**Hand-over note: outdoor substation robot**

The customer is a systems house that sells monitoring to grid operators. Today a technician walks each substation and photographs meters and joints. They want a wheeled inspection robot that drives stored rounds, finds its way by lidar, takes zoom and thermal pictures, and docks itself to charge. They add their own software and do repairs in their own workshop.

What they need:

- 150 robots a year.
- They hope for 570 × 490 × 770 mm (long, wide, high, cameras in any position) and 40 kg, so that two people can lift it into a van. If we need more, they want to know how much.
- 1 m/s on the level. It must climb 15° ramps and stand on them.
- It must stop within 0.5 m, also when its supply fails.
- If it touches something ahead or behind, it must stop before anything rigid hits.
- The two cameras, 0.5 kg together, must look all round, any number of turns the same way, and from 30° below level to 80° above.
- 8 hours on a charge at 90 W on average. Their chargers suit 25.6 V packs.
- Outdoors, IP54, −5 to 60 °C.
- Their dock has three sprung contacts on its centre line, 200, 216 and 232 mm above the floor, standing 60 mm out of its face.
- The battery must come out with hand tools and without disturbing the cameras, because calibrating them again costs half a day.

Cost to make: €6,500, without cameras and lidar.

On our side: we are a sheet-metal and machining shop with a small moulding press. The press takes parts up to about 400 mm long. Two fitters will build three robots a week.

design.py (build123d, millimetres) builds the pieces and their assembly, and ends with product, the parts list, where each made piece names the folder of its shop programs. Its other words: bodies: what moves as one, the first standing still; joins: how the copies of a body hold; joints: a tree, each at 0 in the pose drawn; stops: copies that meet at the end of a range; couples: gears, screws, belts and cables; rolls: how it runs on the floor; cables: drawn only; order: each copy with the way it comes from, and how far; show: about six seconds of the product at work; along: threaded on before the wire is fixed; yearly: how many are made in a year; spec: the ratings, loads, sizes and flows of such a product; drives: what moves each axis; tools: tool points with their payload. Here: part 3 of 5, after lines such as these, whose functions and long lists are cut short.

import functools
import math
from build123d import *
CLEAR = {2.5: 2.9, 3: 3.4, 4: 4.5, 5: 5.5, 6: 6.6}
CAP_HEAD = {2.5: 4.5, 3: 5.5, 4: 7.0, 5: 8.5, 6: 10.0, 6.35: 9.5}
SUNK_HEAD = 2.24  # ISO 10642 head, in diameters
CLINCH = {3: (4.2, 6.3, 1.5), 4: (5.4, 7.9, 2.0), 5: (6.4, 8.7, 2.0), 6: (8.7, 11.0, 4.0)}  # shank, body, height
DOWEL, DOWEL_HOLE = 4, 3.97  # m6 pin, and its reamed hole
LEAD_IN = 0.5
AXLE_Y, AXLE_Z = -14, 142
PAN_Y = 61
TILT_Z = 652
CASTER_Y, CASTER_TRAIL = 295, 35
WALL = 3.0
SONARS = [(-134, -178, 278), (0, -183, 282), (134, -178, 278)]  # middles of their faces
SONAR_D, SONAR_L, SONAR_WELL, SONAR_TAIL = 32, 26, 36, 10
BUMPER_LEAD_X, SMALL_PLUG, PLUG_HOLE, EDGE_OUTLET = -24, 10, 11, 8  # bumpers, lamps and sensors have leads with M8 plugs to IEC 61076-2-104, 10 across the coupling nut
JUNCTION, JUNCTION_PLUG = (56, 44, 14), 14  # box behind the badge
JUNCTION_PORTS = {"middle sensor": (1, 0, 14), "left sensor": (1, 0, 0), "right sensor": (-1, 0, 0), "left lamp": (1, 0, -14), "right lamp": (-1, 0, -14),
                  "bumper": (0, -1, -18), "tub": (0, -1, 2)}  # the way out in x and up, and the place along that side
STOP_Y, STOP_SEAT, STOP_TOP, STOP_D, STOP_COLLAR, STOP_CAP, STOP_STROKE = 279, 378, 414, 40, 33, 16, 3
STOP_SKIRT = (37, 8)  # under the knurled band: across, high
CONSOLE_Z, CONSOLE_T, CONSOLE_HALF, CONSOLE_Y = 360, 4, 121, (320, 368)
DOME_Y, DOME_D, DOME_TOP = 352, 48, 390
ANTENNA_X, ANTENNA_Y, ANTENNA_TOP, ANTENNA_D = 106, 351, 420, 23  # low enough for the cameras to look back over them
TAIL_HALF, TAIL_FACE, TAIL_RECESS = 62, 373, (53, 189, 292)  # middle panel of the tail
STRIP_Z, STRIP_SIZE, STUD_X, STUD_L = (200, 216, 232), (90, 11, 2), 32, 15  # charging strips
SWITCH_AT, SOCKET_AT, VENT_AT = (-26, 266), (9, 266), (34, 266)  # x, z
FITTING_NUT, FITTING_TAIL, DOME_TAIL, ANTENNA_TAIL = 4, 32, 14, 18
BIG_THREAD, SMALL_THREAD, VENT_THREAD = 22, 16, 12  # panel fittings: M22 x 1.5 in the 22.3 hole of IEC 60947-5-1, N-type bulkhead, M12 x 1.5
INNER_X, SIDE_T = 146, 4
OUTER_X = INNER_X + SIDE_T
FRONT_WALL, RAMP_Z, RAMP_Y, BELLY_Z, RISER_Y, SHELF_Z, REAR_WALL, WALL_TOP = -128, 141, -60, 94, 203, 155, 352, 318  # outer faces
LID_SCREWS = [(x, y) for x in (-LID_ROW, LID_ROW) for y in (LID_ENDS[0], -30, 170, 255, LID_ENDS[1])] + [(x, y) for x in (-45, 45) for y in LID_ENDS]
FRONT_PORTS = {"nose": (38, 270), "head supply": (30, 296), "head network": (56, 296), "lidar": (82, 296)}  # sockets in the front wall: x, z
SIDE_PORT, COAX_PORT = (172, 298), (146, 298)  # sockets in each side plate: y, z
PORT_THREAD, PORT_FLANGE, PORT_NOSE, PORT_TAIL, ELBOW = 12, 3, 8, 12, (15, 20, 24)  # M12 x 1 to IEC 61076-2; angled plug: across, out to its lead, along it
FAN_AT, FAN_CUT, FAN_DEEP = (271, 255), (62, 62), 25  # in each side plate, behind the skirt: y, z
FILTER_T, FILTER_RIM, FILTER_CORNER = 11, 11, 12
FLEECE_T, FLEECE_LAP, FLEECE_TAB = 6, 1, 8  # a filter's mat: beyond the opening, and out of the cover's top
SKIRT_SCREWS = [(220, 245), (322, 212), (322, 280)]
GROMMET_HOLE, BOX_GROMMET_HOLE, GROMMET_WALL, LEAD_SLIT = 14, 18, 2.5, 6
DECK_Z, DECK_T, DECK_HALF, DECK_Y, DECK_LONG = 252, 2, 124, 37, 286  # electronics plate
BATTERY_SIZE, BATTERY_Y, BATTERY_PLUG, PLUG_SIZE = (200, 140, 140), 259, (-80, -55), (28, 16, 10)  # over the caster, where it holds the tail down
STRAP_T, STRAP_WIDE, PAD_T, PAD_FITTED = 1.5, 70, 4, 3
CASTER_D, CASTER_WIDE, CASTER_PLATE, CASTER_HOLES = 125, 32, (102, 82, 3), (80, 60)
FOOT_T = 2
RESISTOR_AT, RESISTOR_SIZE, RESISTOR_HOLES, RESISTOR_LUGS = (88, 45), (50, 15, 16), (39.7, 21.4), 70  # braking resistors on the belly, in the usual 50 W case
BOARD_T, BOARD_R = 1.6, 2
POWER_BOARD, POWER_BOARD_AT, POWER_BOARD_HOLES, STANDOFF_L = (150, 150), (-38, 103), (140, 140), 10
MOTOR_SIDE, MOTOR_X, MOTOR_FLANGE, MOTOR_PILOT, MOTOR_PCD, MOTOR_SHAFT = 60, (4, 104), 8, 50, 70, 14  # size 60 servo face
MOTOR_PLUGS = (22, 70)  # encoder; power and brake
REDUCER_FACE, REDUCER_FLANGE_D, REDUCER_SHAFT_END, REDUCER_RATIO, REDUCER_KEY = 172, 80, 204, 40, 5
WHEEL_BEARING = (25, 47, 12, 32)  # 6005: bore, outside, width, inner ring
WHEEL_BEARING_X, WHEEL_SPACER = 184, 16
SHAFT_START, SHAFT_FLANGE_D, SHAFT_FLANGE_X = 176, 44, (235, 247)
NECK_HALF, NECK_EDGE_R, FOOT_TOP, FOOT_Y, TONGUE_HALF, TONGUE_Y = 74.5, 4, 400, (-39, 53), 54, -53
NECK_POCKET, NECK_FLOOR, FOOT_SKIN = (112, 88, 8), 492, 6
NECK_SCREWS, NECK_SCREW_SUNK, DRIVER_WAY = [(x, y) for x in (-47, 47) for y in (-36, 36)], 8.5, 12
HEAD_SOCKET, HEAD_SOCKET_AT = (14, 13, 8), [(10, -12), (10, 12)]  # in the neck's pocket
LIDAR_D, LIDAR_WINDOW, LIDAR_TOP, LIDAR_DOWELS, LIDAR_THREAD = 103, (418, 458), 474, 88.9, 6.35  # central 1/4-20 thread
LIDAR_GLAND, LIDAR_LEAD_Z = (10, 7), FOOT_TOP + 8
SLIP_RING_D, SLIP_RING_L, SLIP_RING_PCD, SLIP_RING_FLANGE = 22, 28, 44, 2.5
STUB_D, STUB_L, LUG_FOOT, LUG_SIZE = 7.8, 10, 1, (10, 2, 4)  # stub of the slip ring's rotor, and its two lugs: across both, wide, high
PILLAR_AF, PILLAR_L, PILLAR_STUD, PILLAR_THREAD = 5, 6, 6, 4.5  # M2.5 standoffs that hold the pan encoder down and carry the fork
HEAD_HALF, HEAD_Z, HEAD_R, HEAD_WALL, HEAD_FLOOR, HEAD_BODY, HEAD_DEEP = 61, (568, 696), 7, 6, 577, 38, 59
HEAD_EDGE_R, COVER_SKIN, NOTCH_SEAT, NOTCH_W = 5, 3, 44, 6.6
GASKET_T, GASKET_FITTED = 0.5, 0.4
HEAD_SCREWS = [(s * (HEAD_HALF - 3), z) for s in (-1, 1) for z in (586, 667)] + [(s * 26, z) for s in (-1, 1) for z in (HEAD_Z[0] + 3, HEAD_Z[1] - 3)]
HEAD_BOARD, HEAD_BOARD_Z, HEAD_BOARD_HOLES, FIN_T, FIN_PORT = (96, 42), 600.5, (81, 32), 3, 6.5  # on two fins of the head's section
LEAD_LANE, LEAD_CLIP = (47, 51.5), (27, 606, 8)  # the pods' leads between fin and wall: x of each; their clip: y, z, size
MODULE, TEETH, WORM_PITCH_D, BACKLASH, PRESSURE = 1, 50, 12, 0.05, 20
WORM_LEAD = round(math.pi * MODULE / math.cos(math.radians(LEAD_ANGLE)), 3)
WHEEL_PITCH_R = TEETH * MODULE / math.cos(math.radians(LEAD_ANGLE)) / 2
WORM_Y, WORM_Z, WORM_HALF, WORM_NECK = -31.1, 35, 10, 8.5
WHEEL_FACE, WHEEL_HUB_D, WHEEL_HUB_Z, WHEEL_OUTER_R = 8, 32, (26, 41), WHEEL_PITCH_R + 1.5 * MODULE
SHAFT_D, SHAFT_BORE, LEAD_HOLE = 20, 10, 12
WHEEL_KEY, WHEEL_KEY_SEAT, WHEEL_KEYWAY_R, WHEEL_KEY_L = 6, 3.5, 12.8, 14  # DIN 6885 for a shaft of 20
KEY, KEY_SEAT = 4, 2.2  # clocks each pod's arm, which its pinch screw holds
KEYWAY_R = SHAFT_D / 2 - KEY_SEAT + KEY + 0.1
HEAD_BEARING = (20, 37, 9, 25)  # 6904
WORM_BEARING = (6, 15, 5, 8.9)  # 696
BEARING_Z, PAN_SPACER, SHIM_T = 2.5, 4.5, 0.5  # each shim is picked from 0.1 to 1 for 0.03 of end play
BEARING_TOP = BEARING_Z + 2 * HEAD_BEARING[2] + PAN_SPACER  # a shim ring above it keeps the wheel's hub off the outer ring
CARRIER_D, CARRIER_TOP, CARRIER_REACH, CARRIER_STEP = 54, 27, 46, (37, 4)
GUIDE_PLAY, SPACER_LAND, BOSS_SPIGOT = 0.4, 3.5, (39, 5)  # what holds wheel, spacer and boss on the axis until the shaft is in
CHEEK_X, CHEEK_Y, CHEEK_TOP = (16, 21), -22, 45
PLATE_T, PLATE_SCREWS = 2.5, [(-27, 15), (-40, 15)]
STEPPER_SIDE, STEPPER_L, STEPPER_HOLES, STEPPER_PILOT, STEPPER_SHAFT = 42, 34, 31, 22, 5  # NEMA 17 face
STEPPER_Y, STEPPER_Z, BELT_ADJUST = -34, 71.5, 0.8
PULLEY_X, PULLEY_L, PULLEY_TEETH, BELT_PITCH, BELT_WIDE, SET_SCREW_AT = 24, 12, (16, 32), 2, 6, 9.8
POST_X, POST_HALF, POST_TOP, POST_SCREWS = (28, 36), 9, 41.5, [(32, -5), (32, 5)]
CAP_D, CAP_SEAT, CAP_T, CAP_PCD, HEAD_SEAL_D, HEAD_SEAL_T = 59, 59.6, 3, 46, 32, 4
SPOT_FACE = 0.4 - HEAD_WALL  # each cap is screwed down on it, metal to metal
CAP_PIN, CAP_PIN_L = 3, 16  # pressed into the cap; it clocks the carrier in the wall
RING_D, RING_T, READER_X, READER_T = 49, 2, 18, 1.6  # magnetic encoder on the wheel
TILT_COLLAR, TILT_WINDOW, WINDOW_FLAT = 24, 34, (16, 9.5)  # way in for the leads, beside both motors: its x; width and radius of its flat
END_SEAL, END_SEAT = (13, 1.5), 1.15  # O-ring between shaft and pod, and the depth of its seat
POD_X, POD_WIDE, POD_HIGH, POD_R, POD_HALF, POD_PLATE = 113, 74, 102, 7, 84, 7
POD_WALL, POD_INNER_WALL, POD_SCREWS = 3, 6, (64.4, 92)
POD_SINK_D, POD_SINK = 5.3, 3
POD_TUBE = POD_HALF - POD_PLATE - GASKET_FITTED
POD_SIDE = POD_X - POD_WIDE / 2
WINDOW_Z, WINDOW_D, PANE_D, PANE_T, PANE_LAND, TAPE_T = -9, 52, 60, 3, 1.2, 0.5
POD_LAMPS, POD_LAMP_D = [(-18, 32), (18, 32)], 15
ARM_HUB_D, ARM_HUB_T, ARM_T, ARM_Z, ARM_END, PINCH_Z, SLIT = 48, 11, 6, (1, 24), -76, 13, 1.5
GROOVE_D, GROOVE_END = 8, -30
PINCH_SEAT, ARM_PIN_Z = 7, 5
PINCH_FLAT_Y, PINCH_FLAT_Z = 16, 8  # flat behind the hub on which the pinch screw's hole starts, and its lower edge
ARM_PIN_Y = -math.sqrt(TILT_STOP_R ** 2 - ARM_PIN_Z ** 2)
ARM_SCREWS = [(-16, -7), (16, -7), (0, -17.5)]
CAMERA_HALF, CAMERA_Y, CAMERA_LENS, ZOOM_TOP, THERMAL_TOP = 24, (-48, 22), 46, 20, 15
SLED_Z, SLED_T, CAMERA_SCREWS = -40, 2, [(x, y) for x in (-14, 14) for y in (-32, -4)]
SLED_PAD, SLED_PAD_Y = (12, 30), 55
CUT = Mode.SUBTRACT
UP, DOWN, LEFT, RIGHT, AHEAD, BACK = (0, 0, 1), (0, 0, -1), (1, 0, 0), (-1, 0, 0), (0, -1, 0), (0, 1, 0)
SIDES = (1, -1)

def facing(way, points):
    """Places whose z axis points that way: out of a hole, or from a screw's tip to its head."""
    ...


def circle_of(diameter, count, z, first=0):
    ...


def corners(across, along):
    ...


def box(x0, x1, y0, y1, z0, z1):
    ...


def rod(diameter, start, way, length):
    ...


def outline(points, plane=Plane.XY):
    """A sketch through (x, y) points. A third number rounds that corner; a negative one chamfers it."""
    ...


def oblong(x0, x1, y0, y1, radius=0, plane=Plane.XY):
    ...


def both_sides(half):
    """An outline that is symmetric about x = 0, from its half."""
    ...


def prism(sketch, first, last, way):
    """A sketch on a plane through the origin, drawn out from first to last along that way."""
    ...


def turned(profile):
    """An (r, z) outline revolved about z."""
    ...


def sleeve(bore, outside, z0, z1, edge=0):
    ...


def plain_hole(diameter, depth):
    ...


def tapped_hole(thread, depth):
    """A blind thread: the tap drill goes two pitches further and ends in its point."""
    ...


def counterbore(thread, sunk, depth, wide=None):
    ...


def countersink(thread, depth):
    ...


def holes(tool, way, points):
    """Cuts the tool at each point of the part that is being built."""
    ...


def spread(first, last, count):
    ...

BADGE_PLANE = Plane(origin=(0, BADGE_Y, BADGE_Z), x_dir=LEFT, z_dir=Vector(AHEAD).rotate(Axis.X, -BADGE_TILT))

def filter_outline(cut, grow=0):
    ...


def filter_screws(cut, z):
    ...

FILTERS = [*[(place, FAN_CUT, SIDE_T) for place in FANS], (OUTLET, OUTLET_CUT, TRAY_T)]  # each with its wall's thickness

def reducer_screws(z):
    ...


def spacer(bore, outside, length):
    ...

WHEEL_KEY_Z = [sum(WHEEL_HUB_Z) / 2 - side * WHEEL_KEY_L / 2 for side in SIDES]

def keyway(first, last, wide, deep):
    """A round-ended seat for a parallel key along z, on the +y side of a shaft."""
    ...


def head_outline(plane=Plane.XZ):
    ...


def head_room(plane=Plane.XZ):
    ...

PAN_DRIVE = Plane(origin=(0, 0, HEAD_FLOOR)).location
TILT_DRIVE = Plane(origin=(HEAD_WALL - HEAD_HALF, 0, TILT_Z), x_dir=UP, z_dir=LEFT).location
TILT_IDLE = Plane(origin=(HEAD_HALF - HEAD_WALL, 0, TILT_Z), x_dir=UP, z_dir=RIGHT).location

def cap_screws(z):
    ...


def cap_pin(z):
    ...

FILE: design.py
def make_head_cover():
    """The rear cover; the front one is the same piece turned round. Its screws lie in notches of the rim."""
    joint, floor = HEAD_BODY + GASKET_FITTED, HEAD_DEEP - COVER_SKIN
    outward = lambda x, z: (0 if x > 0 else 180) if abs(x) > HEAD_HALF - HEAD_WALL else (90 if z > TILT_Z else 270)
    with BuildPart() as cover:
        add(prism(head_outline(), joint, HEAD_DEEP, BACK))
        fillet(cover.faces().sort_by(Axis.Y)[-1].edges(), HEAD_EDGE_R)
        with BuildSketch(Plane.XZ.offset(-joint)) as room:
            add(head_room(Plane.XY))
            with Locations(*[p for p in HEAD_SCREWS if p[1] > HEAD_FLOOR]):
                Circle(5.5, mode=CUT)
            offset(amount=-3.1)
            offset(amount=3.1)
        extrude(amount=joint - floor, mode=CUT)
        with BuildSketch(Plane.XZ.offset(-NOTCH_SEAT)):
            for x, z in HEAD_SCREWS:
                with Locations(Pos(x, z) * Rot(Z=outward(x, z)) * Pos(5, 0)):
                    SlotCenterToCenter(10, NOTCH_W)
        extrude(amount=NOTCH_SEAT - HEAD_DEEP, mode=CUT)
        holes(plain_hole(CLEAR[3], NOTCH_SEAT - joint), BACK, [(x, NOTCH_SEAT, z) for x, z in HEAD_SCREWS])
    return cover.part


def make_head_gasket():
    """Drawn flat: y is the head's z."""
    with BuildPart() as gasket:
        with BuildSketch():
            add(head_outline(Plane.XY))
            add(head_room(Plane.XY), mode=CUT)
            with Locations(*HEAD_SCREWS):
                Circle(1.55, mode=CUT)
        extrude(amount=GASKET_T / 2, both=True)
    return gasket.part


# ================================================================ Worm drive, the same for pan and tilt

def make_worm_carrier():
    """Holds the main bearings and the worm at their centre distance in one piece."""
    bore, (c0, c1), lip, guide = HEAD_BEARING[1] / 2, CHEEK_X, BEARING_TOP, (WHEEL_HUB_D + GUIDE_PLAY) / 2
    with BuildPart() as carrier:
        with BuildSketch() as plan:
            Circle(CARRIER_D / 2)
            add([oblong(-c1, c1, -CARRIER_REACH, 0), oblong(0, POST_X[1], -POST_HALF, POST_HALF)])
            fillet([v for v in plan.vertices() if abs(math.hypot(v.X, v.Y) - CARRIER_D / 2) < 0.01 and abs(v.Y) > 1], 4)
        extrude(amount=CARRIER_TOP)
        add([box(s * c0, s * c1, -CARRIER_REACH, CHEEK_Y, CARRIER_TOP, CHEEK_TOP) for s in SIDES])
        add(box(-c1, c1, -CARRIER_REACH, -CARRIER_STEP[0], 0, CARRIER_STEP[1]), mode=CUT)  # clears the cover's rim
        add(box(*POST_X, -POST_HALF, POST_HALF, CARRIER_TOP, POST_TOP))
        add(turned([(0, 0), (bore + LEAD_IN, 0), (bore, LEAD_IN), (bore, lip), (guide, lip), (guide, CARRIER_TOP), (0, CARRIER_TOP)]), mode=CUT)
        holes(plain_hole(WORM_BEARING[1], 2 * c1), LEFT, [(c1, WORM_Y, WORM_Z)])
        holes(tapped_hole(4, 9), DOWN, cap_screws(0))
        holes(plain_hole(CAP_PIN + 0.05, 9), DOWN, cap_pin(0))
        holes(tapped_hole(2.5, 6.5), UP, [(x, y, POST_TOP) for x, y in POST_SCREWS])
        for side in SIDES:
            holes(tapped_hole(3, 7), (side, 0, 0), [(side * c1, y, z) for y, z in PLATE_SCREWS])
    return carrier.part


WORM_ROOT_R, WORM_TIP_R = WORM_PITCH_D / 2 - 1.25 * MODULE, WORM_PITCH_D / 2 + MODULE
WORM_ROOT_WIDE = WORM_LEAD / 2 - 2.5 * MODULE * math.tan(math.radians(PRESSURE))
WORM_END = PULLEY_X + PULLEY_L


def make_worm():
    """Single start, right-handed, about z; it runs in grease and locks itself."""
    journal, neck, shoulder, out = WORM_BEARING[0] / 2, WORM_NECK / 2, CHEEK_X[0], WORM_TIP_R + 0.3
    flank = WORM_ROOT_WIDE / 2 + (out - WORM_ROOT_R) * math.tan(math.radians(PRESSURE))
    section = outline([(WORM_ROOT_R, -WORM_ROOT_WIDE / 2), (out, -flank), (out, flank), (WORM_ROOT_R, WORM_ROOT_WIDE / 2)], Plane.XZ)
    groove = Solid.sweep(section.face(), Wire([Edge.make_helix(WORM_LEAD, WORM_LEAD, WORM_PITCH_D / 2)]), is_frenet=True)
    with BuildPart() as worm:
        revolve(outline([(0, -CHEEK_X[1]), (journal, -CHEEK_X[1], -0.4), (journal, -shoulder), (neck, -shoulder), (neck, -WORM_HALF), (WORM_TIP_R, -WORM_HALF, -2), (WORM_TIP_R, WORM_HALF, -2),
                         (neck, WORM_HALF), (neck, shoulder), (journal, shoulder), (journal, WORM_END, -0.4), (0, WORM_END)], Plane.XZ), Axis.Z)
        for turn in range(-4, 4):
            add(Pos(0, 0, turn * WORM_LEAD) * groove, mode=CUT)
        add(box(-5, 5, 0.5 - journal, -5, WORM_END - 6, WORM_END), mode=CUT)  # flat for the pulley's set screw
    return worm.part


def gap_edge(radius, z, side):
    """The angle at which the worm's thread ends a gap of the wheel, at that radius and height, as the two turn together."""
    reach = []
    for turn in spread(-0.5, 0.5, 400):
        inward = -WORM_Y - radius * math.cos(turn)
        r = math.hypot(inward, z)
        if r <= WORM_TIP_R + 0.3 * MODULE:
            thread = WORM_LEAD / 4 + BACKLASH / 2 - (r - WORM_PITCH_D / 2) * math.tan(math.radians(PRESSURE))
            along = radius * math.sin(turn) - WORM_LEAD * math.atan2(z, inward) / 2 / math.pi
            reach.append(side * (turn - along / WHEEL_PITCH_R) + thread / WHEEL_PITCH_R)
    return side * max(reach)


def gear_outline(z):
    """The worm wheel's teeth at height z from its middle plane; root and tip follow the throat."""
    root, tip = (-WORM_Y - math.sqrt((WORM_PITCH_D / 2 + r * MODULE) ** 2 - z ** 2) for r in (1.25, -1))
    radii = spread(root, min(tip, WHEEL_OUTER_R), 4)
    flanks = {side: [(r, gap_edge(r, z, side)) for r in radii] for side in SIDES}
    flank = lambda k, side: [Vector(r * math.cos(a := 2 * math.pi * (k + 0.5) / TEETH + edge), r * math.sin(a), z) for r, edge in flanks[side]]
    edges = []
    for k in range(TEETH):
        rising, falling = flank(k, 1), flank(k + 1, -1)[::-1]
        edges += [Edge.make_spline(rising, parameters=range(5)), Edge.make_line(rising[-1], falling[0]),
                  Edge.make_spline(falling, parameters=range(5)), Edge.make_line(falling[-1], flank(k + 1, 1)[0])]
    return Wire(edges)


def worm_wheel():
    """Throated, so that it bears on the worm along a line. Its middle plane is z = 0; the keyway lies on the +x side."""
    low, high = (z - WORM_Z for z in WHEEL_HUB_Z)
    with BuildPart() as wheel:
        add(Solid.make_loft([gear_outline(z) for z in spread(-WHEEL_FACE / 2, WHEEL_FACE / 2, 4)]))
        add(rod(WHEEL_HUB_D, (0, 0, low), UP, high - low))
        bore = SHAFT_D / 2 + 0.01
        add(turned([(0, low), (bore + 0.3, low), (bore, low + 0.3), (bore, high - 0.3), (bore + 0.3, high), (0, high)]), mode=CUT)
        add(box(0, WHEEL_KEYWAY_R, -WHEEL_KEY / 2, WHEEL_KEY / 2, low, high), mode=CUT)
    return wheel.part

def worm_plate(with_motor):
    """Drawn flat: x is the drive's y, y its z. Holds a worm bearing in; the tall one also carries the stepper, in slots that tension the belt."""
    near, far, half = CHEEK_Y, -CARRIER_REACH, STEPPER_SIDE / 2
    shape = [(near, 8, 3), (near, CHEEK_TOP, 3), (far, CHEEK_TOP, 3), (far, 8, 3)]
    if with_motor:
        shape[1:3] = [(near, CHEEK_TOP - 5, 2), (STEPPER_Y + half, CHEEK_TOP + 3, 3), (STEPPER_Y + half, STEPPER_Z + half + 1, 4),
                      (STEPPER_Y - half, STEPPER_Z + half + 1, 4), (STEPPER_Y - half, CHEEK_TOP + 3, 3), (far, CHEEK_TOP - 12, 6)]
    with BuildPart() as plate:
        with BuildSketch():
            add(outline(shape))
            with Locations((WORM_Y, WORM_Z)):
                Circle(WORM_BEARING[1] / 2 - 2, mode=CUT)
            with Locations(*PLATE_SCREWS):
                Circle(CLEAR[3] / 2, mode=CUT)
            if with_motor:
                with Locations((STEPPER_Y, STEPPER_Z)):
                    SlotCenterToCenter(2 * BELT_ADJUST, STEPPER_PILOT + 0.4, rotation=90, mode=CUT)
                    with Locations(*corners(STEPPER_HOLES, STEPPER_HOLES)):
                        SlotCenterToCenter(2 * BELT_ADJUST, CLEAR[3], rotation=90, mode=CUT)
        extrude(amount=PLATE_T)
    return plate.part


def make_motor_plate():
    return worm_plate(True)


def make_worm_cap():
    return worm_plate(False)


def make_seal_cap():
    """Pilots and clocks the carrier in the housing's wall, holds the bearings in and carries the lip seal. Its screws' heads are bedded in sealant."""
    face, seal, spigot, end = -HEAD_WALL - CAP_T, HEAD_SEAL_D / 2, HEAD_BEARING[1] / 2 - 0.015, BEARING_Z - SHIM_T
    with BuildPart() as cap:
        revolve(outline([(seal, face, -0.3), (CAP_D / 2, face, -LEAD_IN), (CAP_D / 2, SPOT_FACE), (spigot, SPOT_FACE), (spigot, end, -LEAD_IN),
                         (seal - 1, end), (seal - 1, face + HEAD_SEAL_T), (seal, face + HEAD_SEAL_T)], Plane.XZ), Axis.Z)
        holes(countersink(4, SPOT_FACE - face), DOWN, cap_screws(face))
        holes(plain_hole(CAP_PIN - 0.02, SPOT_FACE - face), DOWN, cap_pin(face))
    return cap.part


def make_bearing_boss():
    """Carries the tilt shaft's second bearing; its spigot is bonded in the wall."""
    length, bore, spigot, foot = BEARING_Z + HEAD_BEARING[2], HEAD_BEARING[1] / 2, BOSS_SPIGOT[0] / 2 - 0.02, -BOSS_SPIGOT[1]
    with BuildPart() as boss:
        revolve(outline([(bore, foot, -0.3), (spigot, foot, -0.3), (spigot, 0), (CARRIER_D / 2, 0, -LEAD_IN), (CARRIER_D / 2, length, -LEAD_IN), (bore, length, -LEAD_IN)], Plane.XZ), Axis.Z)
        holes(plain_hole(4, length), UP, cap_screws(length))
        holes(plain_hole(CAP_PIN + 0.1, length), UP, cap_pin(length))
    return boss.part


def make_pan_inner_spacer():
    return spacer(SHAFT_D + 0.2, HEAD_BEARING[3], PAN_SPACER)


def make_pan_outer_spacer():
    return spacer(HEAD_BEARING[1] - 5, HEAD_BEARING[1] - 0.2, PAN_SPACER)


def make_tilt_spacer():
    """Its flange keeps it on the axis of the carrier's bore while the shaft is pushed in."""
    length, bore, land, guide = WHEEL_HUB_Z[0] - BEARING_Z - HEAD_BEARING[2], SHAFT_D / 2 + 0.1, HEAD_BEARING[3] / 2, (HEAD_BEARING[1] - GUIDE_PLAY) / 2
    end = lambda z, step: [(bore, z, -LEAD_IN), (land, z, -0.3), (land, step), (guide, step, -0.3)]
    with BuildPart() as ring:
        revolve(outline([*end(0, SPACER_LAND), *end(length, length - SPACER_LAND)[::-1]], Plane.XZ), Axis.Z)
    return ring.part


TILT_INNER = HEAD_HALF - HEAD_WALL
ARM_KEYS = [sorted((s * (POD_SIDE - ARM_HUB_T + 1), s * (POD_SIDE - 2))) for s in SIDES]
TILT_KEYS = [(*[z - TILT_INNER for z in WHEEL_KEY_Z], WHEEL_KEY, WHEEL_KEY_SEAT), *[(*span, KEY, KEY_SEAT) for span in ARM_KEYS]]  # from, to, wide, deep


def make_tilt_shaft():
    """About z, which is the robot's x; +y points down. The pods' leads go in by a bush that faces ahead, and out at both ends."""
    r, bore, collar, (wide, flat) = SHAFT_D / 2, SHAFT_BORE / 2, TILT_COLLAR / 2, WINDOW_FLAT
    wheel, bearing = WHEEL_HUB_Z[1] - TILT_INNER, TILT_INNER - BEARING_Z - HEAD_BEARING[2]
    seat, floor = END_SEAL[0] / 2 + END_SEAL[1], POD_SIDE - END_SEAT
    end = lambda side: [(r, side * POD_SIDE, -0.8), (seat, side * POD_SIDE), (seat, side * floor), (bore, side * floor, -0.3)]
    with BuildPart() as shaft:
        revolve(outline([*end(-1)[::-1], (r, wheel), (collar, wheel, -0.3), (collar, bearing, -0.3), (r, bearing), *end(1)], Plane.XZ), Axis.Z)
        add([keyway(*seat) for seat in TILT_KEYS], mode=CUT)
        add(box(flat, collar, -collar, collar, TILT_WINDOW - wide / 2, TILT_WINDOW + wide / 2), mode=CUT)
        holes(plain_hole(LEAD_HOLE, flat), LEFT, [(flat, 0, TILT_WINDOW)])
    return shaft.part


# ================================================================ Pods: x from the pod's middle, y from the pan axis, z from the tilt axis

def make_pod_arm_left():
    """Hub and rail on the pod's inner side; x = 0 is the pod's wall. A pinch screw from behind draws the slit hub shut."""
    axis, bore = -ARM_HUB_T / 2, SHAFT_D / 2 + 0.01
    with BuildPart() as arm:
        with BuildSketch(Plane.YZ) as side:
            Circle(ARM_HUB_D / 2)
            add(outline([(0, ARM_Z[0]), (0, ARM_Z[1]), (ARM_END, ARM_Z[1], 3), (ARM_END, ARM_Z[0], 3)]))
            fillet(side.vertices().sort_by_distance((-ARM_HUB_D / 2, ARM_Z[0], 0))[0], 5)
        extrude(amount=-ARM_T)
        add(rod(ARM_HUB_D, (0, 0, 0), RIGHT, ARM_HUB_T))
        add(Plane(origin=(0, 0, 0), z_dir=RIGHT) * turned([(0, 0), (bore, 0), (bore, ARM_HUB_T - LEAD_IN), (bore + LEAD_IN, ARM_HUB_T), (0, ARM_HUB_T)]), mode=CUT)
        add(box(-ARM_HUB_T, 0, -KEY / 2, KEY / 2, -KEYWAY_R, 0), mode=CUT)
        add(box(-ARM_HUB_T, 0, -SLIT / 2, SLIT / 2, 0, ARM_HUB_D), mode=CUT)
        add(box(-ARM_HUB_T, 0, PINCH_FLAT_Y, ARM_HUB_D, PINCH_FLAT_Z, ARM_HUB_D), mode=CUT)
        holes(counterbore(4, PINCH_FLAT_Y - PINCH_SEAT, PINCH_FLAT_Y), BACK, [(axis, PINCH_FLAT_Y, PINCH_Z)])
        holes(tapped_hole(4, 11), BACK, [(axis, 0, PINCH_Z)])
        add(Plane(origin=(-ARM_T - 1, GROOVE_END, PINCH_Z), z_dir=AHEAD) * turned([(0, -GROOVE_D / 2), (GROOVE_D / 2, -GROOVE_D / 2, GROOVE_D / 2 - 0.01), (GROOVE_D / 2, 60), (0, 60)]), mode=CUT)
        holes(countersink(4, ARM_HUB_T), RIGHT, [(-ARM_HUB_T, y, z) for y, z in ARM_SCREWS])
        holes(plain_hole(DOWEL_HOLE, ARM_T), RIGHT, [(-ARM_T, ARM_PIN_Y, ARM_PIN_Z)])
    return arm.part


def make_pod_arm_right():
    return mirror(make_pod_arm_left(), Plane.YZ)


def pod_outline(plane=Plane.XZ):
    return oblong(-POD_WIDE / 2, POD_WIDE / 2, -POD_HIGH / 2, POD_HIGH / 2, POD_R, plane)


def pod_room(plane=Plane.XZ, inner_wall=POD_INNER_WALL, grooves=True):
    """The hollow of the pod's section, with full corners for the screws, and two grooves and a rib for the camera's sled."""
    x0, x1, top, corner = inner_wall - POD_WIDE / 2, POD_WIDE / 2 - POD_WALL, POD_HIGH / 2 - POD_WALL, POD_SCREWS[0] / 2 - 4
    low, g0, g1 = POD_SCREWS[1] / 2 - 4, SLED_Z - 0.4, SLED_Z + SLED_T
    upper = [(x1, low, 1), (corner, low, 3), (corner, top, 2), (-corner, top, 2), (-corner, low, 1.5), (x0, low, 1)]
    floor = both_sides([(-corner, g0, 2), (-corner, -top, 2), (-SLED_PAD[0] / 2, -top, 1), (-SLED_PAD[0] / 2, SLED_Z - PAD_FITTED, 1)])
    lower = [(x0, g1, 0.5), (x0 - 2, g1, 0.5), (x0 - 2, g0, 0.5), *floor, (x1, g0, 0.5), (x1, g1, 0.5), (x1 - 2, g1, 0.5), (x1 - 2, g1 + 2, 0.5), (x1, g1 + 2, 0.5)]
    return outline(upper + (lower if grooves else [(x, -z, r) for x, z, r in upper[::-1]]), plane)


def pod_screws(y):
    return [(x, y, z) for x, z in corners(*POD_SCREWS)]


def make_pod_tube():
    """The left pod's body; the right one is the same piece turned end for end."""
    with BuildPart() as tube:
        extrude(pod_outline(), POD_TUBE, both=True)
        extrude(pod_room(), POD_TUBE, both=True, mode=CUT)
        holes(plain_hole(LEAD_HOLE, POD_INNER_WALL), RIGHT, [(-POD_WIDE / 2, 0, 0)])
        holes(plain_hole(4, POD_INNER_WALL), RIGHT, [(-POD_WIDE / 2, y, z) for y, z in ARM_SCREWS])
        for side in SIDES:
            holes(tapped_hole(2.5, 7), (0, side, 0), pod_screws(side * POD_TUBE))
    return tube.part


def pod_plate(edge, window=False, lamps=()):
    """Drawn flat, its outer face up: y is the pod's z."""
    with BuildPart() as plate:
        extrude(pod_outline(Plane.XY), POD_PLATE)
        fillet(plate.faces().sort_by(Axis.Z)[-1].edges(), edge)
        holes(counterbore(2.5, POD_SINK, POD_PLATE, POD_SINK_D), UP, [(x, y, POD_PLATE) for x, y in corners(*POD_SCREWS)])
        if window:
            r, room, seat = WINDOW_D / 2, PANE_D / 2 + 1, POD_PLATE - PANE_LAND
            add(Pos(0, WINDOW_Z) * turned([(0, 0), (room, 0), (room, seat), (r, seat), (r, POD_PLATE - 0.8), (r + 0.8, POD_PLATE), (0, POD_PLATE)]), mode=CUT)
        else:
            extrude(oblong(-28, 28, -42, 42, 6), POD_PLATE - POD_WALL, mode=CUT)
        if lamps:
            holes(plain_hole(POD_LAMP_D + 0.1, POD_PLATE), UP, [(x, y, POD_PLATE) for x, y in lamps])
    return plate.part


def make_camera_face():
    return pod_plate(1.5, True, POD_LAMPS)


def make_thermal_face():
    return pod_plate(1.5, True)


def make_pod_back():
    return pod_plate(2)


def make_pod_gasket():
    with BuildPart() as gasket:
        with BuildSketch():
            add(pod_outline(Plane.XY))
            add(pod_room(Plane.XY, POD_WALL, False), mode=CUT)
            with Locations(*corners(*POD_SCREWS)):
                Circle(1.3, mode=CUT)
        extrude(amount=GASKET_T / 2, both=True)
    return gasket.part


def make_window_tape():
    """Beds the pane on the face's land."""
    with BuildPart() as ring:
        add(sleeve(WINDOW_D + 0.5, PANE_D + 1, 0, TAPE_T))
    return ring.part


def make_camera_sled():
    """Slides in the tube's grooves; two foam pads press it up against their lips."""
    with BuildPart() as sled:
        with BuildSketch():
            add(oblong(POD_INNER_WALL - 1.7 - POD_WIDE / 2, POD_WIDE / 2 - POD_WALL - 0.3, -POD_TUBE, POD_TUBE, 2))
            with Locations(*[(x, s * y) for x, y in CAMERA_SCREWS for s in SIDES]):
                Circle(CLEAR[3] / 2, mode=CUT)
        extrude(amount=SLED_T)
    return sled.part


def make_sled_pad():
    with BuildPart() as pad:
        with BuildSketch():
            RectangleRounded(*SLED_PAD, 3)
        extrude(amount=PAD_T)
    return pad.part


# ================================================================ Circuit boards

def bare_board(size, screws):
    with BuildPart() as board:
        with BuildSketch():
            RectangleRounded(*size, BOARD_R)
            with Locations(*corners(*screws)):
                Circle(1.6, mode=CUT)
        extrude(amount=BOARD_T)
    return board.part


def make_power_board():
    return bare_board(POWER_BOARD, POWER_BOARD_HOLES)


def make_head_board():
    return bare_board(HEAD_BOARD, HEAD_BOARD_HOLES)


# ================================================================ Standard parts

def shank(d, length, top=0):
    return [(d / 2, top), (d / 2, -length, -0.12 * d), (0, -length)]


def socket_screw(profile, across, top, deep):
    with BuildPart() as screw:
        add(turned(profile))
        with BuildSketch(Plane.XY.offset(top)):
            RegularPolygon(across / 2, 6, major_radius=False)
        extrude(amount=-deep, mode=CUT)
    return screw.part


def cap_screw(d, length):
    """ISO 4762"""
    head = CAP_HEAD[d] / 2
    return socket_screw([(0, d), (head, d, -0.1 * d), (head, 0), *shank(d, length)], {2.5: 2, 3: 2.5}.get(d, int(d) - 1), d, d / 2)


def sunk_screw(d, length):
    """ISO 10642"""
    head = SUNK_HEAD * d / 2
    return socket_screw([(0, 0), (head, 0), *shank(d, length, d / 2 - head)], 2.5, 0, 1.5)


def button_screw(length):
    """ISO 7380 M4"""
    return socket_screw([(0, 2.2), (1.55, 2.2), (3, 1.4), (3.8, 0.33), (3.8, 0), *shank(4, length)], 2.5, 2.2, 1.3)


def set_screw():
    """ISO 4026 M3 x 4"""
    return socket_screw([(0, 0), *shank(3, 4)], 1.5, 0, 1.5)


def hex_nut(bore, across, high):
    with BuildPart() as nut:
        with BuildSketch():
            RegularPolygon(across / 2, 6, major_radius=False)
            Circle(bore / 2, mode=CUT)
        extrude(amount=high)
    return nut.part


def fork_standoff():
    """Male and female M2.5."""
    with BuildPart() as pillar:
        with BuildSketch():
            RegularPolygon(PILLAR_AF / 2, 6, major_radius=False)
        extrude(amount=PILLAR_L)
        add(turned([(0, 0), *shank(2.5, PILLAR_STUD)]))
        holes(plain_hole(2.5, PILLAR_THREAD), UP, [(0, 0, PILLAR_L)])
    return pillar.part


def clinch_nut(d):
    neck, body, high = CLINCH[d]
    return turned([(d / 2, -0.9), (neck / 2, -0.9), (neck / 2, 0), (body / 2, 0), (body / 2, high), (d / 2, high)])


def dowel(d, length):
    """ISO 2338"""
    return turned([(0, 0), (d / 2, 0, -0.4), (d / 2, length, -0.4), (0, length)])


def lock_nut(bore, outside, face, high):
    """DIN 981 slotted nut; its small face is at z = 0."""
    with BuildPart() as nut:
        add(turned([(bore / 2, 0), (face / 2, 0), (outside / 2, 1.6), (outside / 2, high), (bore / 2, high)]))
        add([Rot(Z=45 + 90 * k) * box(outside / 2 - 2, outside, -2, 2, 0, high) for k in range(4)], mode=CUT)
    return nut.part


def key(wide, length):
    """DIN 6885 A, along z; it stands on y = 0."""
    with BuildPart() as bar:
        with BuildSketch(Plane.XZ):
            SlotOverall(length, wide, rotation=90)
        extrude(amount=-wide)
    return bar.part


def inner_ring(bearing):
    return turned([(bearing[0] / 2, 0, -0.3), (bearing[3] / 2, 0), (bearing[3] / 2, bearing[2]), (bearing[0] / 2, bearing[2], -0.3)])


def outer_ring(bearing):
    return turned([(bearing[3] / 2 + 0.25, 0), (bearing[1] / 2, 0, -0.3), (bearing[1] / 2, bearing[2], -0.3), (bearing[3] / 2 + 0.25, bearing[2])])


def lip_seal(bore, outside, high):
    return turned([(bore / 2, 0.3 * high), (bore / 2 + 1, 0), (outside / 2, 0, -0.3), (outside / 2, high), (bore / 2 + 0.6, high), (bore / 2, 0.6 * high)])


def grommet(diameter, sheet):
    """Slit, so that it goes round a lead that has its plug."""
    hole, bore = diameter / 2, diameter / 2 - GROMMET_WALL
    return turned([(bore, -sheet - 2), (hole - 0.5, -sheet - 2), (hole + 1, -sheet), (hole, -sheet), (hole, 0), (hole + 2, 0), (hole + 2, 2, 1), (bore, 2)])


def blanking_plug():
    """Shuts a driver's way in the neck."""
    r = DRIVER_WAY / 2
    return turned([(0, -5), (r, -5, -LEAD_IN), (r, 0), (r + 1.2, 0), (r + 1.2, 1.5, 0.8), (0, 1.5)])


def o_ring(bore, cord):
    return Solid.make_torus((bore + cord) / 2, cord / 2)


def cable_bush(wall):
    """Lines the leads' holes in the tilt shaft and the pods' walls."""
    hole, bore = LEAD_HOLE / 2, LEAD_HOLE / 2 - 1
    return turned([(bore, -wall), (hole, -wall, -0.3), (hole, 0), (hole + 1.5, 0), (hole + 1.5, 1.2), (bore, 1.2, 0.8)])


def lead_clip():
    """In the head's place."""
    y, z, size = LEAD_CLIP
    with BuildPart() as clip:
        add(box(LEAD_LANE[0] - 2.5, TILT_INNER, y - size / 2, y + size / 2, z - size / 2, z + size / 2))
        holes(plain_hole(3, size), UP, [(x, y, z + size / 2) for x in LEAD_LANE])
    return clip.part


# ================================================================ Bought units, to catalogue sizes

def servo_section(side):
    return oblong(-side / 2, side / 2, -side / 2, side / 2, 6)


def drive_motor():
    """Size 60 servo with brake and encoder."""
    back, face = MOTOR_X
    with BuildPart() as case:
        add(prism(servo_section(MOTOR_SIDE), back, face, UP))
        add([box(x - math.copysign(5, x), 2 * x, y - math.copysign(5, y), 2 * y, back, face - MOTOR_FLANGE) for x, y, _ in reducer_screws(0)], mode=CUT)
        add(rod(MOTOR_PILOT, (0, 0, face), UP, 3))
        add([box(0, MOTOR_SIDE / 2 + 12, -9, 9, z - 9, z + 9) for z in MOTOR_PLUGS])
        add([rod(MOTOR_SHAFT + 0.1, (0, 0, face + 3), DOWN, 70), rod(31, (0, 0, face - 14.9), DOWN, 40.2)], mode=CUT)
        holes(plain_hole(CLEAR[5], MOTOR_FLANGE), UP, reducer_screws(face))
    return case.part


def drive_rotor():
    face = MOTOR_X[1]
    with BuildPart() as rotor:
        add(turned([(0, face - 66.9), (MOTOR_SHAFT / 2, face - 66.9), (MOTOR_SHAFT / 2, face + 30, -LEAD_IN), (0, face + 30)]))
        add([rod(30, (0, 0, face - 15), DOWN, 40), box(0, MOTOR_SHAFT / 2 + 2, -REDUCER_KEY / 2, REDUCER_KEY / 2, face + 8, face + 28)])
    return rotor.part


def reducer_case():
    back = MOTOR_X[1]
    with BuildPart() as case:
        add([prism(servo_section(MOTOR_SIDE), back, back + 16, UP), rod(MOTOR_SIDE, (0, 0, back), UP, REDUCER_FACE - back),
             rod(REDUCER_FLANGE_D, (0, 0, REDUCER_FACE), DOWN, 10), rod(MOTOR_PILOT, (0, 0, REDUCER_FACE), UP, 3)])
        add([rod(MOTOR_PILOT + 0.04, (0, 0, back), UP, 4), rod(20, (0, 0, back), UP, 7), rod(30.1, (0, 0, back + 5.9), UP, 54.1), rod(MOTOR_SHAFT + 0.1, (0, 0, back), UP, 80)], mode=CUT)
        holes(plain_hole(5, 10), UP, reducer_screws(REDUCER_FACE))
        holes(plain_hole(5, 16), DOWN, reducer_screws(back))
    return case.part


def reducer_input():
    back = MOTOR_X[1]
    with BuildPart() as hub:
        add(rod(30, (0, 0, back + 6), UP, 34.4))
        add([rod(MOTOR_SHAFT, (0, 0, back), UP, 31), box(0, MOTOR_SHAFT / 2 + 2.3, -REDUCER_KEY / 2, REDUCER_KEY / 2, back, back + 31)], mode=CUT)
    return hub.part


def reducer_output():
    """The planet carrier and its shaft with the key fitted."""
    back = MOTOR_X[1]
    with BuildPart() as shaft:
        add(turned([(0, back + 40.5), (15, back + 40.5), (15, back + 59.9), (MOTOR_SHAFT / 2, back + 59.9), (MOTOR_SHAFT / 2, REDUCER_SHAFT_END, -LEAD_IN), (0, REDUCER_SHAFT_END)]))
        add(box(0, MOTOR_SHAFT / 2 + 2, -REDUCER_KEY / 2, REDUCER_KEY / 2, SHAFT_START + 3, REDUCER_SHAFT_END - 3))
    return shaft.part


def caster_plate():
    wide, long, thick = CASTER_PLATE
    with BuildPart() as plate:
        add(prism(oblong(-wide / 2, wide / 2, -long / 2, long / 2, 8), SHELF_Z - thick, SHELF_Z, UP))
        add(turned([(0, SHELF_Z - 1), (32, SHELF_Z - 1), (32, SHELF_Z - 10), (10, SHELF_Z - 10), (10, SHELF_Z - 16), (16, SHELF_Z - 16), (16, SHELF_Z - 20), (0, SHELF_Z - 20)]))
        holes(plain_hole(CLEAR[6], thick), UP, [(x, y, SHELF_Z) for x, y in corners(*CASTER_HOLES)])
    return plate.part


def caster_fork():
    axle, inside, top = CASTER_D / 2, CASTER_WIDE / 2 + 1, SHELF_Z - 10.1
    leg = outline([(-22, top), (26, top), (CASTER_TRAIL + 13, axle + 6, 14), (CASTER_TRAIL + 9, axle - 13, 9), (CASTER_TRAIL - 12, axle - 9, 9), (-22, top - 28, 12)], Plane.YZ)
    with BuildPart() as fork:
        add([sleeve(20.1, 66, top - 5.8, top, 1), *[prism(leg, s * inside, s * (inside + 3), LEFT) for s in SIDES]])
        add([rod(12, (-inside - 1, CASTER_TRAIL, axle), LEFT, 2 * inside + 2), *[rod(16, (s * (inside + 1), CASTER_TRAIL, axle), (s, 0, 0), 8) for s in SIDES]])
    return fork.part


def caster_wheel():
    r, half = CASTER_D / 2, CASTER_WIDE / 2
    flank = [(6.05, half + 0.9), (14, half + 0.9), (16, 6), (r - 18, 6), (r - 15, half), (r, half, 8)]
    return turned([*flank, *[(p[0], -p[1], *p[2:]) for p in flank[::-1]]])


def battery():
    """With its angled plug on top and a grip in each end.."""
    wide, long, high = BATTERY_SIZE
    with BuildPart() as pack:
        add(prism(oblong(-wide / 2, wide / 2, -long / 2, long / 2, 5), 0, high, UP))
        with Locations((*BATTERY_PLUG, high + PLUG_SIZE[2] / 2)):
            Box(*PLUG_SIZE)
        add([box(side * (wide / 2 - 14), side * wide, -30, 30, high - 34, high - 12) for side in SIDES], mode=CUT)
    return pack.part


def flanged_unit(unit, fins=0):
    """A boxed unit that stands on two screwed feet.."""
    (wide, long, high), (across, along) = unit["size"], unit["screws"]
    foot = (max(across / 2 + 6, wide / 2), max(along / 2 + 6, long / 2))
    with BuildPart() as case:
        add([prism(oblong(-wide / 2, wide / 2, -long / 2, long / 2, 2), 0, high, UP), prism(oblong(-foot[0], foot[0], -foot[1], foot[1], 2), 0, FOOT_T, UP)])
        if fins:
            add([box(x - 2, x + 2, 24 - long / 2, long, high - 12, high) for x in spread(8 - wide / 2, wide / 2 - 8, fins)], mode=CUT)
        holes(plain_hole(CLEAR[4], FOOT_T), UP, [(x, y, FOOT_T) for x, y in corners(across, along)])
    return case.part


def braking_resistor():
    """Wire-wound, in a ribbed aluminium case with a lug at each end.."""
    (long, wide, high), (along, across) = RESISTOR_SIZE, RESISTOR_HOLES
    with BuildPart() as case:
        add([box(-long / 2, long / 2, -wide / 2, wide / 2, 0, high), rod(3, (-RESISTOR_LUGS / 2, 0, high / 2), LEFT, RESISTOR_LUGS)])
        add([box(s * (along - long / 2), s * long / 2, 0, s * (across / 2 + 4), 0, FOOT_T) for s in SIDES])
        add([box(-long, long, y - 0.8, y + 0.8, high - 2, high) for y in (-4, 0, 4)], mode=CUT)
        holes(plain_hole(3.2, FOOT_T), UP, [(s * along / 2, s * across / 2, FOOT_T) for s in SIDES])
    return case.part


def panel_fitting(head, thread, tail):
    """Its head, given as (r, z) points, stands on z = 0; the threaded barrel goes through the panel."""
    return turned([*head, (thread / 2, 0), (thread / 2, -tail, -LEAD_IN), (0, -tail)])


def panel_socket():
    """A sealed lead-through: a keyed socket outside, and the inner lead's at its tail.."""
    r, top = PORT_THREAD / 2, PORT_FLANGE + PORT_NOSE
    with BuildPart() as socket:
        add(panel_fitting([(0, top), (r, top, -LEAD_IN), (r, PORT_FLANGE), (SMALL_THREAD / 2 + 2, PORT_FLANGE, -LEAD_IN), (SMALL_THREAD / 2 + 2, 0)], SMALL_THREAD, PORT_TAIL))
        add(rod(8.4, (0, 0, top), DOWN, PORT_NOSE - 1).cut(box(3.2, r, -0.7, 0.7, 0, top)), mode=CUT)
    return socket.part


def angled_plug():
    """In its socket's place."""
    across, out, along = ELBOW
    with BuildPart() as plug:
        add([rod(across, (0, 0, PORT_FLANGE + 1), UP, out + across / 2 - PORT_FLANGE - 1), rod(across - 4, (0, 0, out), LEFT, along)])
        add(rod(PORT_THREAD, (0, 0, 0), UP, PORT_FLANGE + PORT_NOSE), mode=CUT)
    return plug.part


def filter_mat(cut):
    """Fleece, in its filter's place."""
    half, low, top = cut[0] / 2 + FLEECE_LAP, -cut[1] / 2 - FLEECE_LAP, cut[1] / 2 + FILTER_RIM
    plan = both_sides([(half, low, 2), (half, top), (half / 3, top), (half / 3, top + FLEECE_TAB, 3)])
    return prism(outline(plan), (FILTER_T - FLEECE_T) / 2, (FILTER_T + FLEECE_T) / 2, UP)


def air_filter(cut):
    """A louvred cover with a pocket for its mat, open at the top; it stands on z = 0 outside the tub. Its gasket isn't drawn."""
    wide, high = cut
    with BuildPart() as cover:
        add(prism(filter_outline(cut, FILTER_RIM), 0, FILTER_T, UP))
        add([filter_mat(cut), prism(filter_outline(cut, -2), 0, FILTER_T / 2, UP)], mode=CUT)
        add([box(4 - wide / 2, wide / 2 - 4, y - 3, y + 3, FILTER_T / 2, FILTER_T) for y in spread(7 - high / 2, high / 2 - 7, high // 10)], mode=CUT)
        holes(plain_hole(CLEAR[4], FILTER_T), UP, filter_screws(cut, FILTER_T))
    return cover.part


def filter_fan():
    eye, hub = FAN_CUT[0] - 6, 24
    with BuildPart() as fan:
        add(prism(filter_outline(FAN_CUT, -0.5), 0, FAN_DEEP, DOWN))
        add(sleeve(hub, eye, -FAN_DEEP, 0), mode=CUT)
        add([Rot(Z=90 * k) * box(0, eye / 2 + 1, -1.5, 1.5, -FAN_DEEP, 3 - FAN_DEEP) for k in range(4)])
        add([Rot(Z=360 / 7 * k) * Pos((eye + hub) / 4 - 2, 0, -11) * Rot(X=35) * Box((eye - hub) / 2, 12, 1.2) for k in range(7)])
        add(air_filter(FAN_CUT))
    return fan.part


def junction_port(name, beyond=0):
    """Where a plug of the nose's box ends, or that far beyond it; the box stands under z = 0."""
    x, y, along = JUNCTION_PORTS[name]
    wide, high, deep = JUNCTION
    out = JUNCTION_PLUG + beyond
    return Vector(x * (wide / 2 + out) + abs(y) * along, y * (high / 2 + out) + abs(x) * along, -deep / 2)


def junction_box():
    """Gathers the nose's six leads into one."""
    wide, high, deep = JUNCTION
    with BuildPart() as case:
        add(prism(oblong(-wide / 2, wide / 2, -high / 2, high / 2, 3), 0, deep, DOWN))
        add([rod(SMALL_PLUG, junction_port(name), (-x, -y, 0), JUNCTION_PLUG + 1) for name, (x, y, _) in JUNCTION_PORTS.items()])
    return case.part


def head_plug():
    """On a lead of the slip ring, in its socket's place."""
    long, wide, high = HEAD_SOCKET
    with BuildPart() as plug:
        add([box(0, long / 2 + 5, 1.5 - wide / 2, wide / 2 - 1.5, 1.5, high - 1.5), box(0, long / 2, -1, 1, 2, high - 0.7)])
    return plug.part


def head_socket():
    """Stuck on the floor of the neck's pocket."""
    long, wide, high = HEAD_SOCKET
    with BuildPart() as socket:
        add(box(-long / 2, long / 2, -wide / 2, wide / 2, 0, high))
        add(head_plug(), mode=CUT)
    return socket.part


def sonar():
    r = SONAR_D / 2
    with BuildPart() as sensor:
        add(panel_fitting([(0, SONAR_L - 1), (r - 5.5, SONAR_L - 1), (r - 5, SONAR_L), (r, SONAR_L, 1), (r, 0)], BIG_THREAD, SONAR_TAIL))
        add([Rot(Z=90 * k) * box(r - 2.5, r + 1, -1.2, 1.2, SONAR_L - 3, SONAR_L) for k in range(4)], mode=CUT)
    return sensor.part


def stop_body():
    top = STOP_TOP - STOP_SEAT - STOP_CAP - STOP_STROKE
    return panel_fitting([(0, top - 12), (10.1, top - 12), (10.1, top - 5), (8.1, top - 5), (8.1, top), (STOP_COLLAR / 2, top, 1), (STOP_COLLAR / 2, 0)], BIG_THREAD, FITTING_TAIL + 14)


def stop_mushroom():
    top, r = STOP_TOP - STOP_SEAT, STOP_D / 2
    low, skirt = top - STOP_CAP, STOP_SKIRT[0] / 2
    band = low + STOP_SKIRT[1]
    stem = low - STOP_STROKE - 5
    with BuildPart() as cap:
        add(turned([(0, stem - 3), (10, stem - 3), (10, stem), (8, stem), (8, low), (skirt, low, 0.8), (skirt, band), (r, band), (r, top - 2, 3), (r / 2, top), (0, top)]))
        add([rod(1.6, p, UP, STOP_CAP) for p in circle_of(STOP_D + 0.4, 36, band)], mode=CUT)
    return cap.part


def status_lamp():
    r, high = DOME_D / 2, DOME_TOP - CONSOLE_Z
    return panel_fitting([(0, high), (r, high, r - 1), (r, 0)], BIG_THREAD, DOME_TAIL)


def antenna():
    return panel_fitting([(0, ANTENNA_TOP - CONSOLE_Z), (ANTENNA_D / 2, ANTENNA_TOP - CONSOLE_Z, 1.5), (ANTENNA_D / 2, 0)], SMALL_THREAD, ANTENNA_TAIL)


def tail_fitting(thread, high, tail):
    """Main switch, charging socket and vent."""
    return panel_fitting([(0, high), (thread / 2 + 3, high, 1.5), (thread / 2 + 3, 0)], thread, tail)


def lidar_part(z0, z1, edge, foot=0):
    return turned([(0, z0), (LIDAR_D / 2, z0, -foot), (LIDAR_D / 2, z1, edge), (0, z1)])


def lidar_base():
    with BuildPart() as base:
        add(lidar_part(FOOT_TOP, LIDAR_WINDOW[0], 0, 3.5))
        add(rod(LIDAR_GLAND[0], (0, 0, LIDAR_LEAD_Z), BACK, LIDAR_D / 2 + LIDAR_GLAND[1]))
        holes(plain_hole(LIDAR_THREAD, 9), DOWN, [(0, 0, FOOT_TOP)])
        holes(plain_hole(DOWEL + 0.1, 5), DOWN, circle_of(LIDAR_DOWELS, 2, FOOT_TOP))
    return base.part


def slip_ring_drum(grow=0):
    """The rotor inside its capsule; rings, brushes and bearings aren't drawn."""
    neck, drum, top, foot = STUB_D / 2 + grow, SLIP_RING_D / 4 + grow, grow - SLIP_RING_FLANGE, SLIP_RING_FLANGE - SLIP_RING_L - grow
    return turned([(0, 0), (neck, 0), (neck, top), (drum, top), (drum, foot), (0, foot)])


def slip_ring():
    """The stator, which hangs under z = 0.."""
    half = SLIP_RING_PCD / 2
    with BuildPart() as capsule:
        add([rod(SLIP_RING_D, (0, 0, 0), DOWN, SLIP_RING_L), rod(2 * half + 8, (0, 0, 0), DOWN, SLIP_RING_FLANGE)])
        add(slip_ring_drum(0.05), mode=CUT)
        holes(plain_hole(CLEAR[3], SLIP_RING_FLANGE), UP, circle_of(SLIP_RING_PCD, 2, 0))
    return capsule.part


def slip_ring_rotor():
    """In the stator's place. The head's leads leave by the end of its stub.."""
    across, wide, high = LUG_SIZE
    with BuildPart() as rotor:
        add([slip_ring_drum(), turned([(0, 0), (STUB_D / 2, 0), (STUB_D / 2, STUB_L, -0.3), (0, STUB_L)])])
        add(box(-across / 2, across / 2, -wide / 2, wide / 2, LUG_FOOT, LUG_FOOT + high))
    return rotor.part

def stepper_screws(z):
    return [(x, y, z) for x, y in corners(STEPPER_HOLES, STEPPER_HOLES)]


def stepper():
    """NEMA 17."""
    half = STEPPER_SIDE / 2
    with BuildPart() as case:
        add([prism(oblong(-half, half, -half, half, -4), -STEPPER_L, 0, UP), rod(STEPPER_PILOT, (0, 0, 0), UP, 2)])
        add([rod(STEPPER_SHAFT + 0.1, (0, 0, 2), DOWN, STEPPER_L - 2), rod(22.4, (0, 0, -8.9), DOWN, 16.2)], mode=CUT)
        holes(plain_hole(3, 5), UP, stepper_screws(0))
    return case.part


def stepper_rotor():
    r, end = STEPPER_SHAFT / 2, WORM_END - CHEEK_X[1]
    with BuildPart() as rotor:
        add(turned([(0, 4.1 - STEPPER_L), (r, 4.1 - STEPPER_L), (r, end, -0.3), (0, end)]))
        add(rod(22, (0, 0, -9), DOWN, 16))
        add(box(-r, r, 0.5 - r, -r, end - 6, end), mode=CUT)
    return rotor.part


def pulley_radius(teeth):
    return teeth * BELT_PITCH / 2 / math.pi - 0.25


def pulley(teeth, bore):
    """GT2, flanged; the set screw lies on its -y side."""
    r, lane, hub = pulley_radius(teeth), BELT_WIDE + 1, bore / 2 + 4
    with BuildPart() as wheel:
        add(turned([(bore / 2, 0), (r + 1.5, 0), (r + 1.5, 0.5), (r, 0.5), (r, lane), (r + 1.5, lane), (r + 1.5, lane + 0.5), (hub, lane + 0.5), (hub, PULLEY_L), (bore / 2, PULLEY_L)]))
        add([rod(1.1, p, UP, lane - 0.5) for p in circle_of(2 * r - 0.4, teeth, 0.5)], mode=CUT)
        add(rod(3, (0, 0, SET_SCREW_AT), AHEAD, hub + 1), mode=CUT)
    return wheel.part


def belt():
    """In the worm drive's place."""
    def loop(grow):
        (a, ra), (b, rb) = [(Vector(*at), pulley_radius(teeth) + grow) for at, teeth in zip(((STEPPER_Y, STEPPER_Z), (WORM_Y, WORM_Z)), PULLEY_TEETH)]
        way = (a - b).normalized()
        out = [way.rotate(Axis.Z, s * math.degrees(math.acos((rb - ra) / (a - b).length))) for s in SIDES]
        return Plane.YZ * Wire([Edge.make_three_point_arc(a + out[0] * ra, a + way * ra, a + out[1] * ra), Edge.make_line(a + out[1] * ra, b + out[1] * rb),
                                Edge.make_three_point_arc(b + out[1] * rb, b - way * rb, b + out[0] * rb), Edge.make_line(b + out[0] * rb, a + out[0] * ra)])
    return Solid.extrude(Pos(PULLEY_X + 0.75) * Face(loop(0.8), [loop(0)]), Vector(BELT_WIDE, 0, 0))


def encoder_reader():
    with BuildPart() as reader:
        add(box(READER_X, POST_X[1], -POST_HALF, POST_HALF, POST_TOP, POST_TOP + READER_T))
        holes(plain_hole(CLEAR[2.5], READER_T), UP, [(x, y, POST_TOP + READER_T) for x, y in POST_SCREWS])
    return reader.part


def camera(top):
    """In its pod's place: a block on the sled and a lens behind the pane.."""
    floor = SLED_Z + SLED_T
    with BuildPart() as block:
        add([box(-CAMERA_HALF, CAMERA_HALF, *CAMERA_Y, floor, top), rod(CAMERA_LENS, (0, CAMERA_Y[0], WINDOW_Z), AHEAD, POD_TUBE + CAMERA_Y[0] - 1)])
        holes(plain_hole(3, 6), DOWN, [(x, y, floor) for x, y in CAMERA_SCREWS])
    return block.part


def pod_lamp():
    r = POD_LAMP_D / 2
    return turned([(0, -2), (r, -2), (r, POD_PLATE), (r - 0.8, POD_PLATE), (2.5, POD_PLATE - 4), (2.5, POD_PLATE - 1.5, 2), (0, POD_PLATE - 1.5)])


# ================================================================ Places

def at(origin, x_dir, z_dir):
    return Plane(origin=origin, x_dir=x_dir, z_dir=z_dir).location


def within(frames, places):
    return [frame * place for frame in frames for place in places]


def sideways(way, x, points):
    """Places on both sides of the robot, left first, that face out (1) or in (-1)."""
    return [place for side in SIDES for place in facing((side * way, 0, 0), [(side * x, y, z) for y, z in points])]


def heights(*zs):
    return [Pos(0, 0, z) for z in zs]


ON_PAN = Pos(0, PAN_Y)
AXLES = [at((0, AXLE_Y, AXLE_Z), UP, (side, 0, 0)) for side in SIDES]
WHEEL_BEARINGS = within(AXLES, heights(WHEEL_BEARING_X, WHEEL_BEARING_X + WHEEL_BEARING[2] + WHEEL_SPACER))
DRIVES = [ON_PAN * PAN_DRIVE, ON_PAN * TILT_DRIVE]
WALLS = [*DRIVES, ON_PAN * TILT_IDLE]
HEAD_BEARINGS = [DRIVES[0] * Pos(0, 0, BEARING_Z + HEAD_BEARING[2] + PAN_SPACER), *within(WALLS, heights(BEARING_Z))]
WORMS = within(DRIVES, [at((0, WORM_Y, WORM_Z), AHEAD, LEFT)])
STEPPERS = within(DRIVES, [at((CHEEK_X[1], STEPPER_Y, STEPPER_Z), AHEAD, LEFT)])
WORM_BEARINGS = within(WORMS, heights(-CHEEK_X[1], CHEEK_X[0]))
SMALL_PULLEYS, BIG_PULLEYS = within(STEPPERS, heights(PULLEY_X - CHEEK_X[1])), within(WORMS, heights(PULLEY_X))
SPINDLE = ON_PAN * Rot(Z=90)
WHEEL_KEY_AT = Pos(0, SHAFT_D / 2 - WHEEL_KEY_SEAT, sum(WHEEL_KEY_Z) / 2)
TILT_AXIS = at((0, PAN_Y, TILT_Z), AHEAD, LEFT)
PODS = [Pos(side * POD_X, PAN_Y, TILT_Z) for side in SIDES]
TUBES = [PODS[0], PODS[1] * Rot(Z=180)]
ARMS = [Pos(side * POD_SIDE, PAN_Y, TILT_Z) for side in SIDES]
POD_JOINT = POD_TUBE + GASKET_FITTED
POD_FACES, POD_BACKS = within(PODS, [at((0, -POD_JOINT, 0), LEFT, AHEAD)]), within(PODS, [at((0, POD_JOINT, 0), RIGHT, BACK)])
PANE_AT = Pos(0, WINDOW_Z, POD_PLATE - PANE_LAND - TAPE_T - PANE_T)
COVERS = [ON_PAN, ON_PAN * Rot(Z=180)]
HEAD_BOARD_AT = ON_PAN * at((0, HEAD_BODY, HEAD_BOARD_Z), RIGHT, BACK)
HEAD_SOCKETS = [ON_PAN * at((x, y, NECK_FLOOR), RIGHT, UP) for x, y in HEAD_SOCKET_AT]
POWER_BOARD_Z = DECK_Z - DECK_T + STANDOFF_L
SONAR_SEATS = facing(AHEAD, [(x, y + SONAR_L, z) for x, y, z in SONARS])
STOP_AT, DOME_AT = Pos(0, STOP_Y, STOP_SEAT), Pos(0, DOME_Y, CONSOLE_Z)
ANTENNA_SEATS = [Pos(side * ANTENNA_X, ANTENNA_Y, CONSOLE_Z) for side in SIDES]
SWITCH_SEAT, SOCKET_SEAT, VENT_SEAT = facing(BACK, [(x, TAIL_FACE, z) for x, z in (SWITCH_AT, SOCKET_AT, VENT_AT)])
STRIPS = [at((0, TAIL_FACE, z), RIGHT, BACK) for z in STRIP_Z]
JUNCTION_AT = BADGE_PLANE.location * Pos(0, 0, -WALL)
PORTS = {**{name: at((x, FRONT_WALL, z), DOWN if name == "nose" else UP, AHEAD) for name, (x, z) in FRONT_PORTS.items()},
         **{name: at((side * OUTER_X, *place), DOWN, (side, 0, 0)) for name, side, place in (("shell", 1, SIDE_PORT), ("rear bumper", -1, SIDE_PORT), ("left antenna", 1, COAX_PORT), ("right antenna", -1, COAX_PORT))}}
POWER_PORTS, NETWORK_PORTS, COAX_PORTS = ([PORTS[name] for name in names] for names in (("nose", "shell", "rear bumper"), ("head network", "lidar"), ("left antenna", "right antenna")))
FILTER_NUTS = [frame * place for frame, cut, wall in FILTERS for place in facing(DOWN, filter_screws(cut, -wall))]
FILTER_SCREWS = [frame * place for frame, cut, _ in FILTERS for place in facing(UP, filter_screws(cut, FILTER_T))]
SKIRT_SEATS = sideways(-1, INNER_X, SKIRT_SCREWS)
STUDS = lambda z: within(STRIPS, facing(DOWN, [(side * STUD_X, 0, z) for side in SIDES]))
LID_PLACES = lambda z: facing(UP, [(x, y, z) for x, y in LID_SCREWS])
